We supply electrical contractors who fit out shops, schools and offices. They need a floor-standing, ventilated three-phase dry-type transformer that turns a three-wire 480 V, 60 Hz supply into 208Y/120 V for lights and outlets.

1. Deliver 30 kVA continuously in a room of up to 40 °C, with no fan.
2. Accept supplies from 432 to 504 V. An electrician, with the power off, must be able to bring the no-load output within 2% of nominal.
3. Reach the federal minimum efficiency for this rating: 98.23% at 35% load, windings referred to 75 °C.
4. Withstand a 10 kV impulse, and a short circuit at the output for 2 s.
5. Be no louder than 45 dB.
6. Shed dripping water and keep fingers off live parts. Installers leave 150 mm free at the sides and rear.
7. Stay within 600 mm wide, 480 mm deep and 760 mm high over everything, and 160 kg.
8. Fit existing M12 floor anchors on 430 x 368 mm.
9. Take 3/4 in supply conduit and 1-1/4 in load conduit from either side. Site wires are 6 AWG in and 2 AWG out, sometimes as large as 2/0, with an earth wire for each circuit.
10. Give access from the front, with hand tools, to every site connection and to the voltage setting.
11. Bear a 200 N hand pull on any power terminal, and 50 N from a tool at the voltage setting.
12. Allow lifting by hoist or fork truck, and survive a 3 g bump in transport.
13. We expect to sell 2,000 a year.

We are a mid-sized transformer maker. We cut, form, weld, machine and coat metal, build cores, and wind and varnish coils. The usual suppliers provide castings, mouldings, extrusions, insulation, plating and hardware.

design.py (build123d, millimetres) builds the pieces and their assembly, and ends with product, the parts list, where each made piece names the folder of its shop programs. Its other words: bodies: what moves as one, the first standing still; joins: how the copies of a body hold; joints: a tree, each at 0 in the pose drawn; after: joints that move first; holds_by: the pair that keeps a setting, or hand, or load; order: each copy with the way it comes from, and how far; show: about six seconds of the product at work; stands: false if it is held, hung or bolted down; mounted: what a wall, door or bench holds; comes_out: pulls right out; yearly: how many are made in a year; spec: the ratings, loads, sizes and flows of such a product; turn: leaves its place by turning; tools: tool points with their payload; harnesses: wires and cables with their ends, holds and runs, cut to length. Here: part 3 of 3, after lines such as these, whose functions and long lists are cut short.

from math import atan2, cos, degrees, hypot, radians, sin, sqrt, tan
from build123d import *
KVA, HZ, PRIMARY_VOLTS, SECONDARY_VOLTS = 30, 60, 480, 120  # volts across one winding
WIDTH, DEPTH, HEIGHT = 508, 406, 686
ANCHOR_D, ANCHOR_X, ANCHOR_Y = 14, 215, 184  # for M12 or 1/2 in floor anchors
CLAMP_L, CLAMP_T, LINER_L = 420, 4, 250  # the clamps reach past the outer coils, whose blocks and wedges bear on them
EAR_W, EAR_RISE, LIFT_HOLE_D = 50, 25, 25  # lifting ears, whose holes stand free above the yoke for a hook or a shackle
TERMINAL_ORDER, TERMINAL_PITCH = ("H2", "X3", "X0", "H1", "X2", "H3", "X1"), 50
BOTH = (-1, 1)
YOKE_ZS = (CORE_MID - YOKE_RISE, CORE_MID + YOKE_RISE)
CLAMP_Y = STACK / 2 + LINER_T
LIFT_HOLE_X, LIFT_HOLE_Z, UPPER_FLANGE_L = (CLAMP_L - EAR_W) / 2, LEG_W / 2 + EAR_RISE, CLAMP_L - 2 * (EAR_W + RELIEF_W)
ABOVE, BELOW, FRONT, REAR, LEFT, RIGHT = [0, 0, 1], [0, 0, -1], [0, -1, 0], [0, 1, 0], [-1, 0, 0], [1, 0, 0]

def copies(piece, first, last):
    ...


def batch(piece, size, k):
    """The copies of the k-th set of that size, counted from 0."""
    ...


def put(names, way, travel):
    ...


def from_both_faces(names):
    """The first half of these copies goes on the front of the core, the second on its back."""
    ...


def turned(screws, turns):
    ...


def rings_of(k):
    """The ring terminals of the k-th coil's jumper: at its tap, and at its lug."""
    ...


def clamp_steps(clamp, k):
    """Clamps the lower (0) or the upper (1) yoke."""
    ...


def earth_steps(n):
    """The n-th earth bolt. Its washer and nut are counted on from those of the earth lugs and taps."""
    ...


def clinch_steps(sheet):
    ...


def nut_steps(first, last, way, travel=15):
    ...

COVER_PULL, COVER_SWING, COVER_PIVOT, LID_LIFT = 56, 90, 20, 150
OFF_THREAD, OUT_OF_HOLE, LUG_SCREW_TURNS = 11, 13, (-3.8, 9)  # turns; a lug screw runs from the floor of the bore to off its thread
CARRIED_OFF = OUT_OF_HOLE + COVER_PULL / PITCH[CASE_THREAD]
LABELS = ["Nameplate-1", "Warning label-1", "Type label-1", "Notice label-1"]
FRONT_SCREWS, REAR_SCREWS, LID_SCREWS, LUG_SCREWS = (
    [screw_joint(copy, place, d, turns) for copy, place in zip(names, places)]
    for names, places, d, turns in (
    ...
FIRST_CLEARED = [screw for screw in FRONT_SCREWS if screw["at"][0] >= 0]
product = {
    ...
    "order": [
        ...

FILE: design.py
        {"group": "core and coils", "steps": [
            {"put": ["Yoke-1"]},  # lower yoke and legs are stacked together sheet by sheet, lying flat, and stood up once clamped
            put(["Outer leg-1", "Centre leg-1", "Outer leg-2"], ABOVE, 80),
            put(["Core earth shim-1"], FRONT, 100),
            *from_both_faces(["Short tie paper-1", *copies("Tie plate paper", 1, 3)]),
            *from_both_faces(copies("Tie plate", 1, 4)),
            *clamp_steps("Lower clamp", 0),
            put(copies("Coil block", 1, 4), ABOVE, 300),
            put(["@coil 1"], ABOVE, 380),
            put(["Cleat block-1"], FRONT, 240),  # pushed in once the leads have passed, while the hoist still holds the coil
            put(["@coil 2"], ABOVE, 380),
            put(["Cleat block-2"], FRONT, 240),
            put(["@coil 3"], ABOVE, 380),
            put(copies("Coil wedge", 1, 12), ABOVE, 300),
            put(["Yoke-2"], ABOVE, 80),  # laced into the legs a few sheets at a time
            *clamp_steps("Upper clamp", 1),
            put(batch("Folding wedge", 6, 1), FRONT, 240),
            put(batch("Folding wedge", 6, 0), REAR, 240),
            put(["Neutral bar-1"], RIGHT, 380),  # the star point is welded now, while nothing stands in front of it
            put(["X0 lead-1"], FRONT, 100),
            *[put([f"@{terminal} pad"], FRONT, 60) for terminal in TERMINAL_ORDER],  # welded in a copper jig, which places and cools them
            put(copies("Support channel", 1, 2), BELOW, 20),
            put(copies("Strip arm", 1, 2), FRONT, 60),
            put(copies("Support bolt", 1, 4), BELOW, 40),
            *[{"put": copies("Support nut", 1, 4)[k::2], "path": [[0, 0, 20], [side * 60, 0, 0]]} for k, side in enumerate(BOTH)],
            put(["Terminal strip-1"], FRONT, 60),
            put(copies("Strip bolt", 1, 9), BELOW, 50),
            put(copies("Strip nut", 1, 2), ABOVE, 20),
            # The dip and the bake come here, with the contacts masked. The short jumpers go on before the long one, which lies in front of them.
            *[put(names, FRONT, 50) for names in (
                copies("Cable lug", 1, 7), copies("Lug screw", 1, 7), rings_of(2), rings_of(1), rings_of(0), copies("Spreading washer", 1, 7),
                copies("Contact conical washer", 8, 14), copies("Lug bolt", 1, 7))],
            *[{"put": names, "path": [[0, 0, rise], [0, -40, 0]]} for names, rise in (
                (copies("Spreading washer", 11, 13), 8), (copies("Tap bolt", 1, 3), 17), (copies("Spreading washer", 8, 10), -12),
                (copies("Contact conical washer", 3, 5), -12), (copies("Contact nut", 3, 5), -12))],
        ]},
        *clinch_steps("Base-1"),
        put(copies("Cable lug", 8, 9), ABOVE, 40),
        put(copies("Lug screw", 8, 9) + copies("Contact washer", 1, 2), ABOVE, 40),
        put(copies("Lug bolt", 8, 9), ABOVE, 50),
        *nut_steps(1, 2, BELOW),
        put(copies("Vibration pad", 1, 4), ABOVE, 40),
        put(["@core and coils"], ABOVE, 100),
        put(copies("Isolating bush", 1, 4), ABOVE, 20),
        put(copies("Mount spacer", 1, 4), ABOVE, 30),
        put(copies("Mount washer", 1, 4), ABOVE, 20),
        put(copies("Mount bolt", 1, 4), BELOW, 50),
        put(copies("Mount nut", 1, 4), ABOVE, 25),
        put(["Earth strap-1"], ABOVE, 30),
        *earth_steps(1),
        *earth_steps(2),
        put(["@left side"], LEFT, 60),
        put(copies("Side screw", 1, 4), LEFT, 20),
        {"put": copies("Side nut", 1, 4), "path": [[80, 0, 0], [0, -DEPTH, 0]]},
        put(["@right side"], RIGHT, 60),
        put(copies("Side screw", 5, 8), RIGHT, 20),
        {"put": copies("Side nut", 5, 8), "path": [[-80, 0, 0], [0, -DEPTH, 0]]},
        put(["Lid-1"], ABOVE, 40),  # before the covers, while the sides can still spring to its width
        put(copies("Lid screw", 1, 2), LEFT, 20),
        put(copies("Lid screw", 3, 4), RIGHT, 20),
        put(["@guarded rear cover"], REAR, 80),
        put(batch("Cover screw", 7, 1), REAR, 20),
        put(["@guarded front cover"], FRONT, 80),
        put(batch("Cover screw", 7, 0), FRONT, 20),
        put(LABELS, FRONT, 20),
    ],
    "show": [
        {"move": turned(FRONT_SCREWS + REAR_SCREWS, OFF_THREAD), "seconds": 0.8},
        {"move": {"front cover.slide": COVER_PULL, **turned(FRONT_SCREWS, CARRIED_OFF)}, "seconds": 0.5},
        {"move": {"front cover.turn": COVER_SWING / 2}, "seconds": 0.35, "steady": True},
        {"move": {"front cover.turn": COVER_SWING, **turned(FIRST_CLEARED, 0)}, "seconds": 0.35, "steady": True},
        {"move": {**turned(FRONT_SCREWS, 0), **turned(LID_SCREWS, OUT_OF_HOLE)}, "seconds": 0.3},
        {"move": {"lid": LID_LIFT, "rear cover.slide": COVER_PULL, **turned(REAR_SCREWS, CARRIED_OFF)}, "seconds": 1.1},
        {"move": turned(LUG_SCREWS, 4), "seconds": 1.2},
        {"move": {"lid": 0, "rear cover.slide": 0, **turned(REAR_SCREWS, OFF_THREAD), **turned(LUG_SCREWS, 0)}, "seconds": 1.1},
        {"move": turned(REAR_SCREWS + LID_SCREWS, 0), "seconds": 0.4},
    ],
    "stands": False, "mounted": ["Base-1"],  # anchored to the floor through its feet in service, though it also stands by itself
    "spec": {
        "size": [WIDTH, DEPTH, HEIGHT],
        "grams": 140000,
        "volts": PRIMARY_VOLTS, "amps": 36.1, "hz": HZ, "watts": 1000 * KVA, "ka": 2, "bil_kv": 10, "watts_lost": 1000, "cooling": "AN",
        "ip": 21,
        # The whole unit is hoisted by the ears of the upper clamps; besides the lid, the site's cables and the floor anchors have to come off
        "swap": {"pull": ABOVE, "grip": "Upper clamp-1", "release": "lid", "live": False, "tools": True},
        "loads": [
            {"on": "Upper clamp-1", "newtons": 700, "way": ABOVE, "at": [LIFT_HOLE_X, -CLAMP_Y - CLAMP_T / 2, YOKE_ZS[1] + LIFT_HOLE_Z + LIFT_HOLE_D / 2]},  # an estimate: one of two hooks
            {"on": "Cable lug-5", "newtons": 200, "way": BELOW},  # an estimate: a hand tugs on the cable
            {"on": "Cable lug-1", "newtons": 200, "way": BELOW},  # the same in the middle of the strip
            {"on": "Tap tab-10", "newtons": 50, "way": BELOW},  # an estimate: a hand on the spanner
            {"on": "Cover-1", "newtons": 100, "way": REAR},  # an estimate: someone leans on it
        ],
        "mates": [["Ring terminal-1", "lug M6"], ["Ring terminal-4", "lug M6"], ["Cable lug-1", "lug M6"], ["Tap bolt-1", "stud M6"], ["Earth bolt-2", "stud M6"],
                  ["Base-1", f"holes {2 * ANCHOR_X}"]],
    },
}
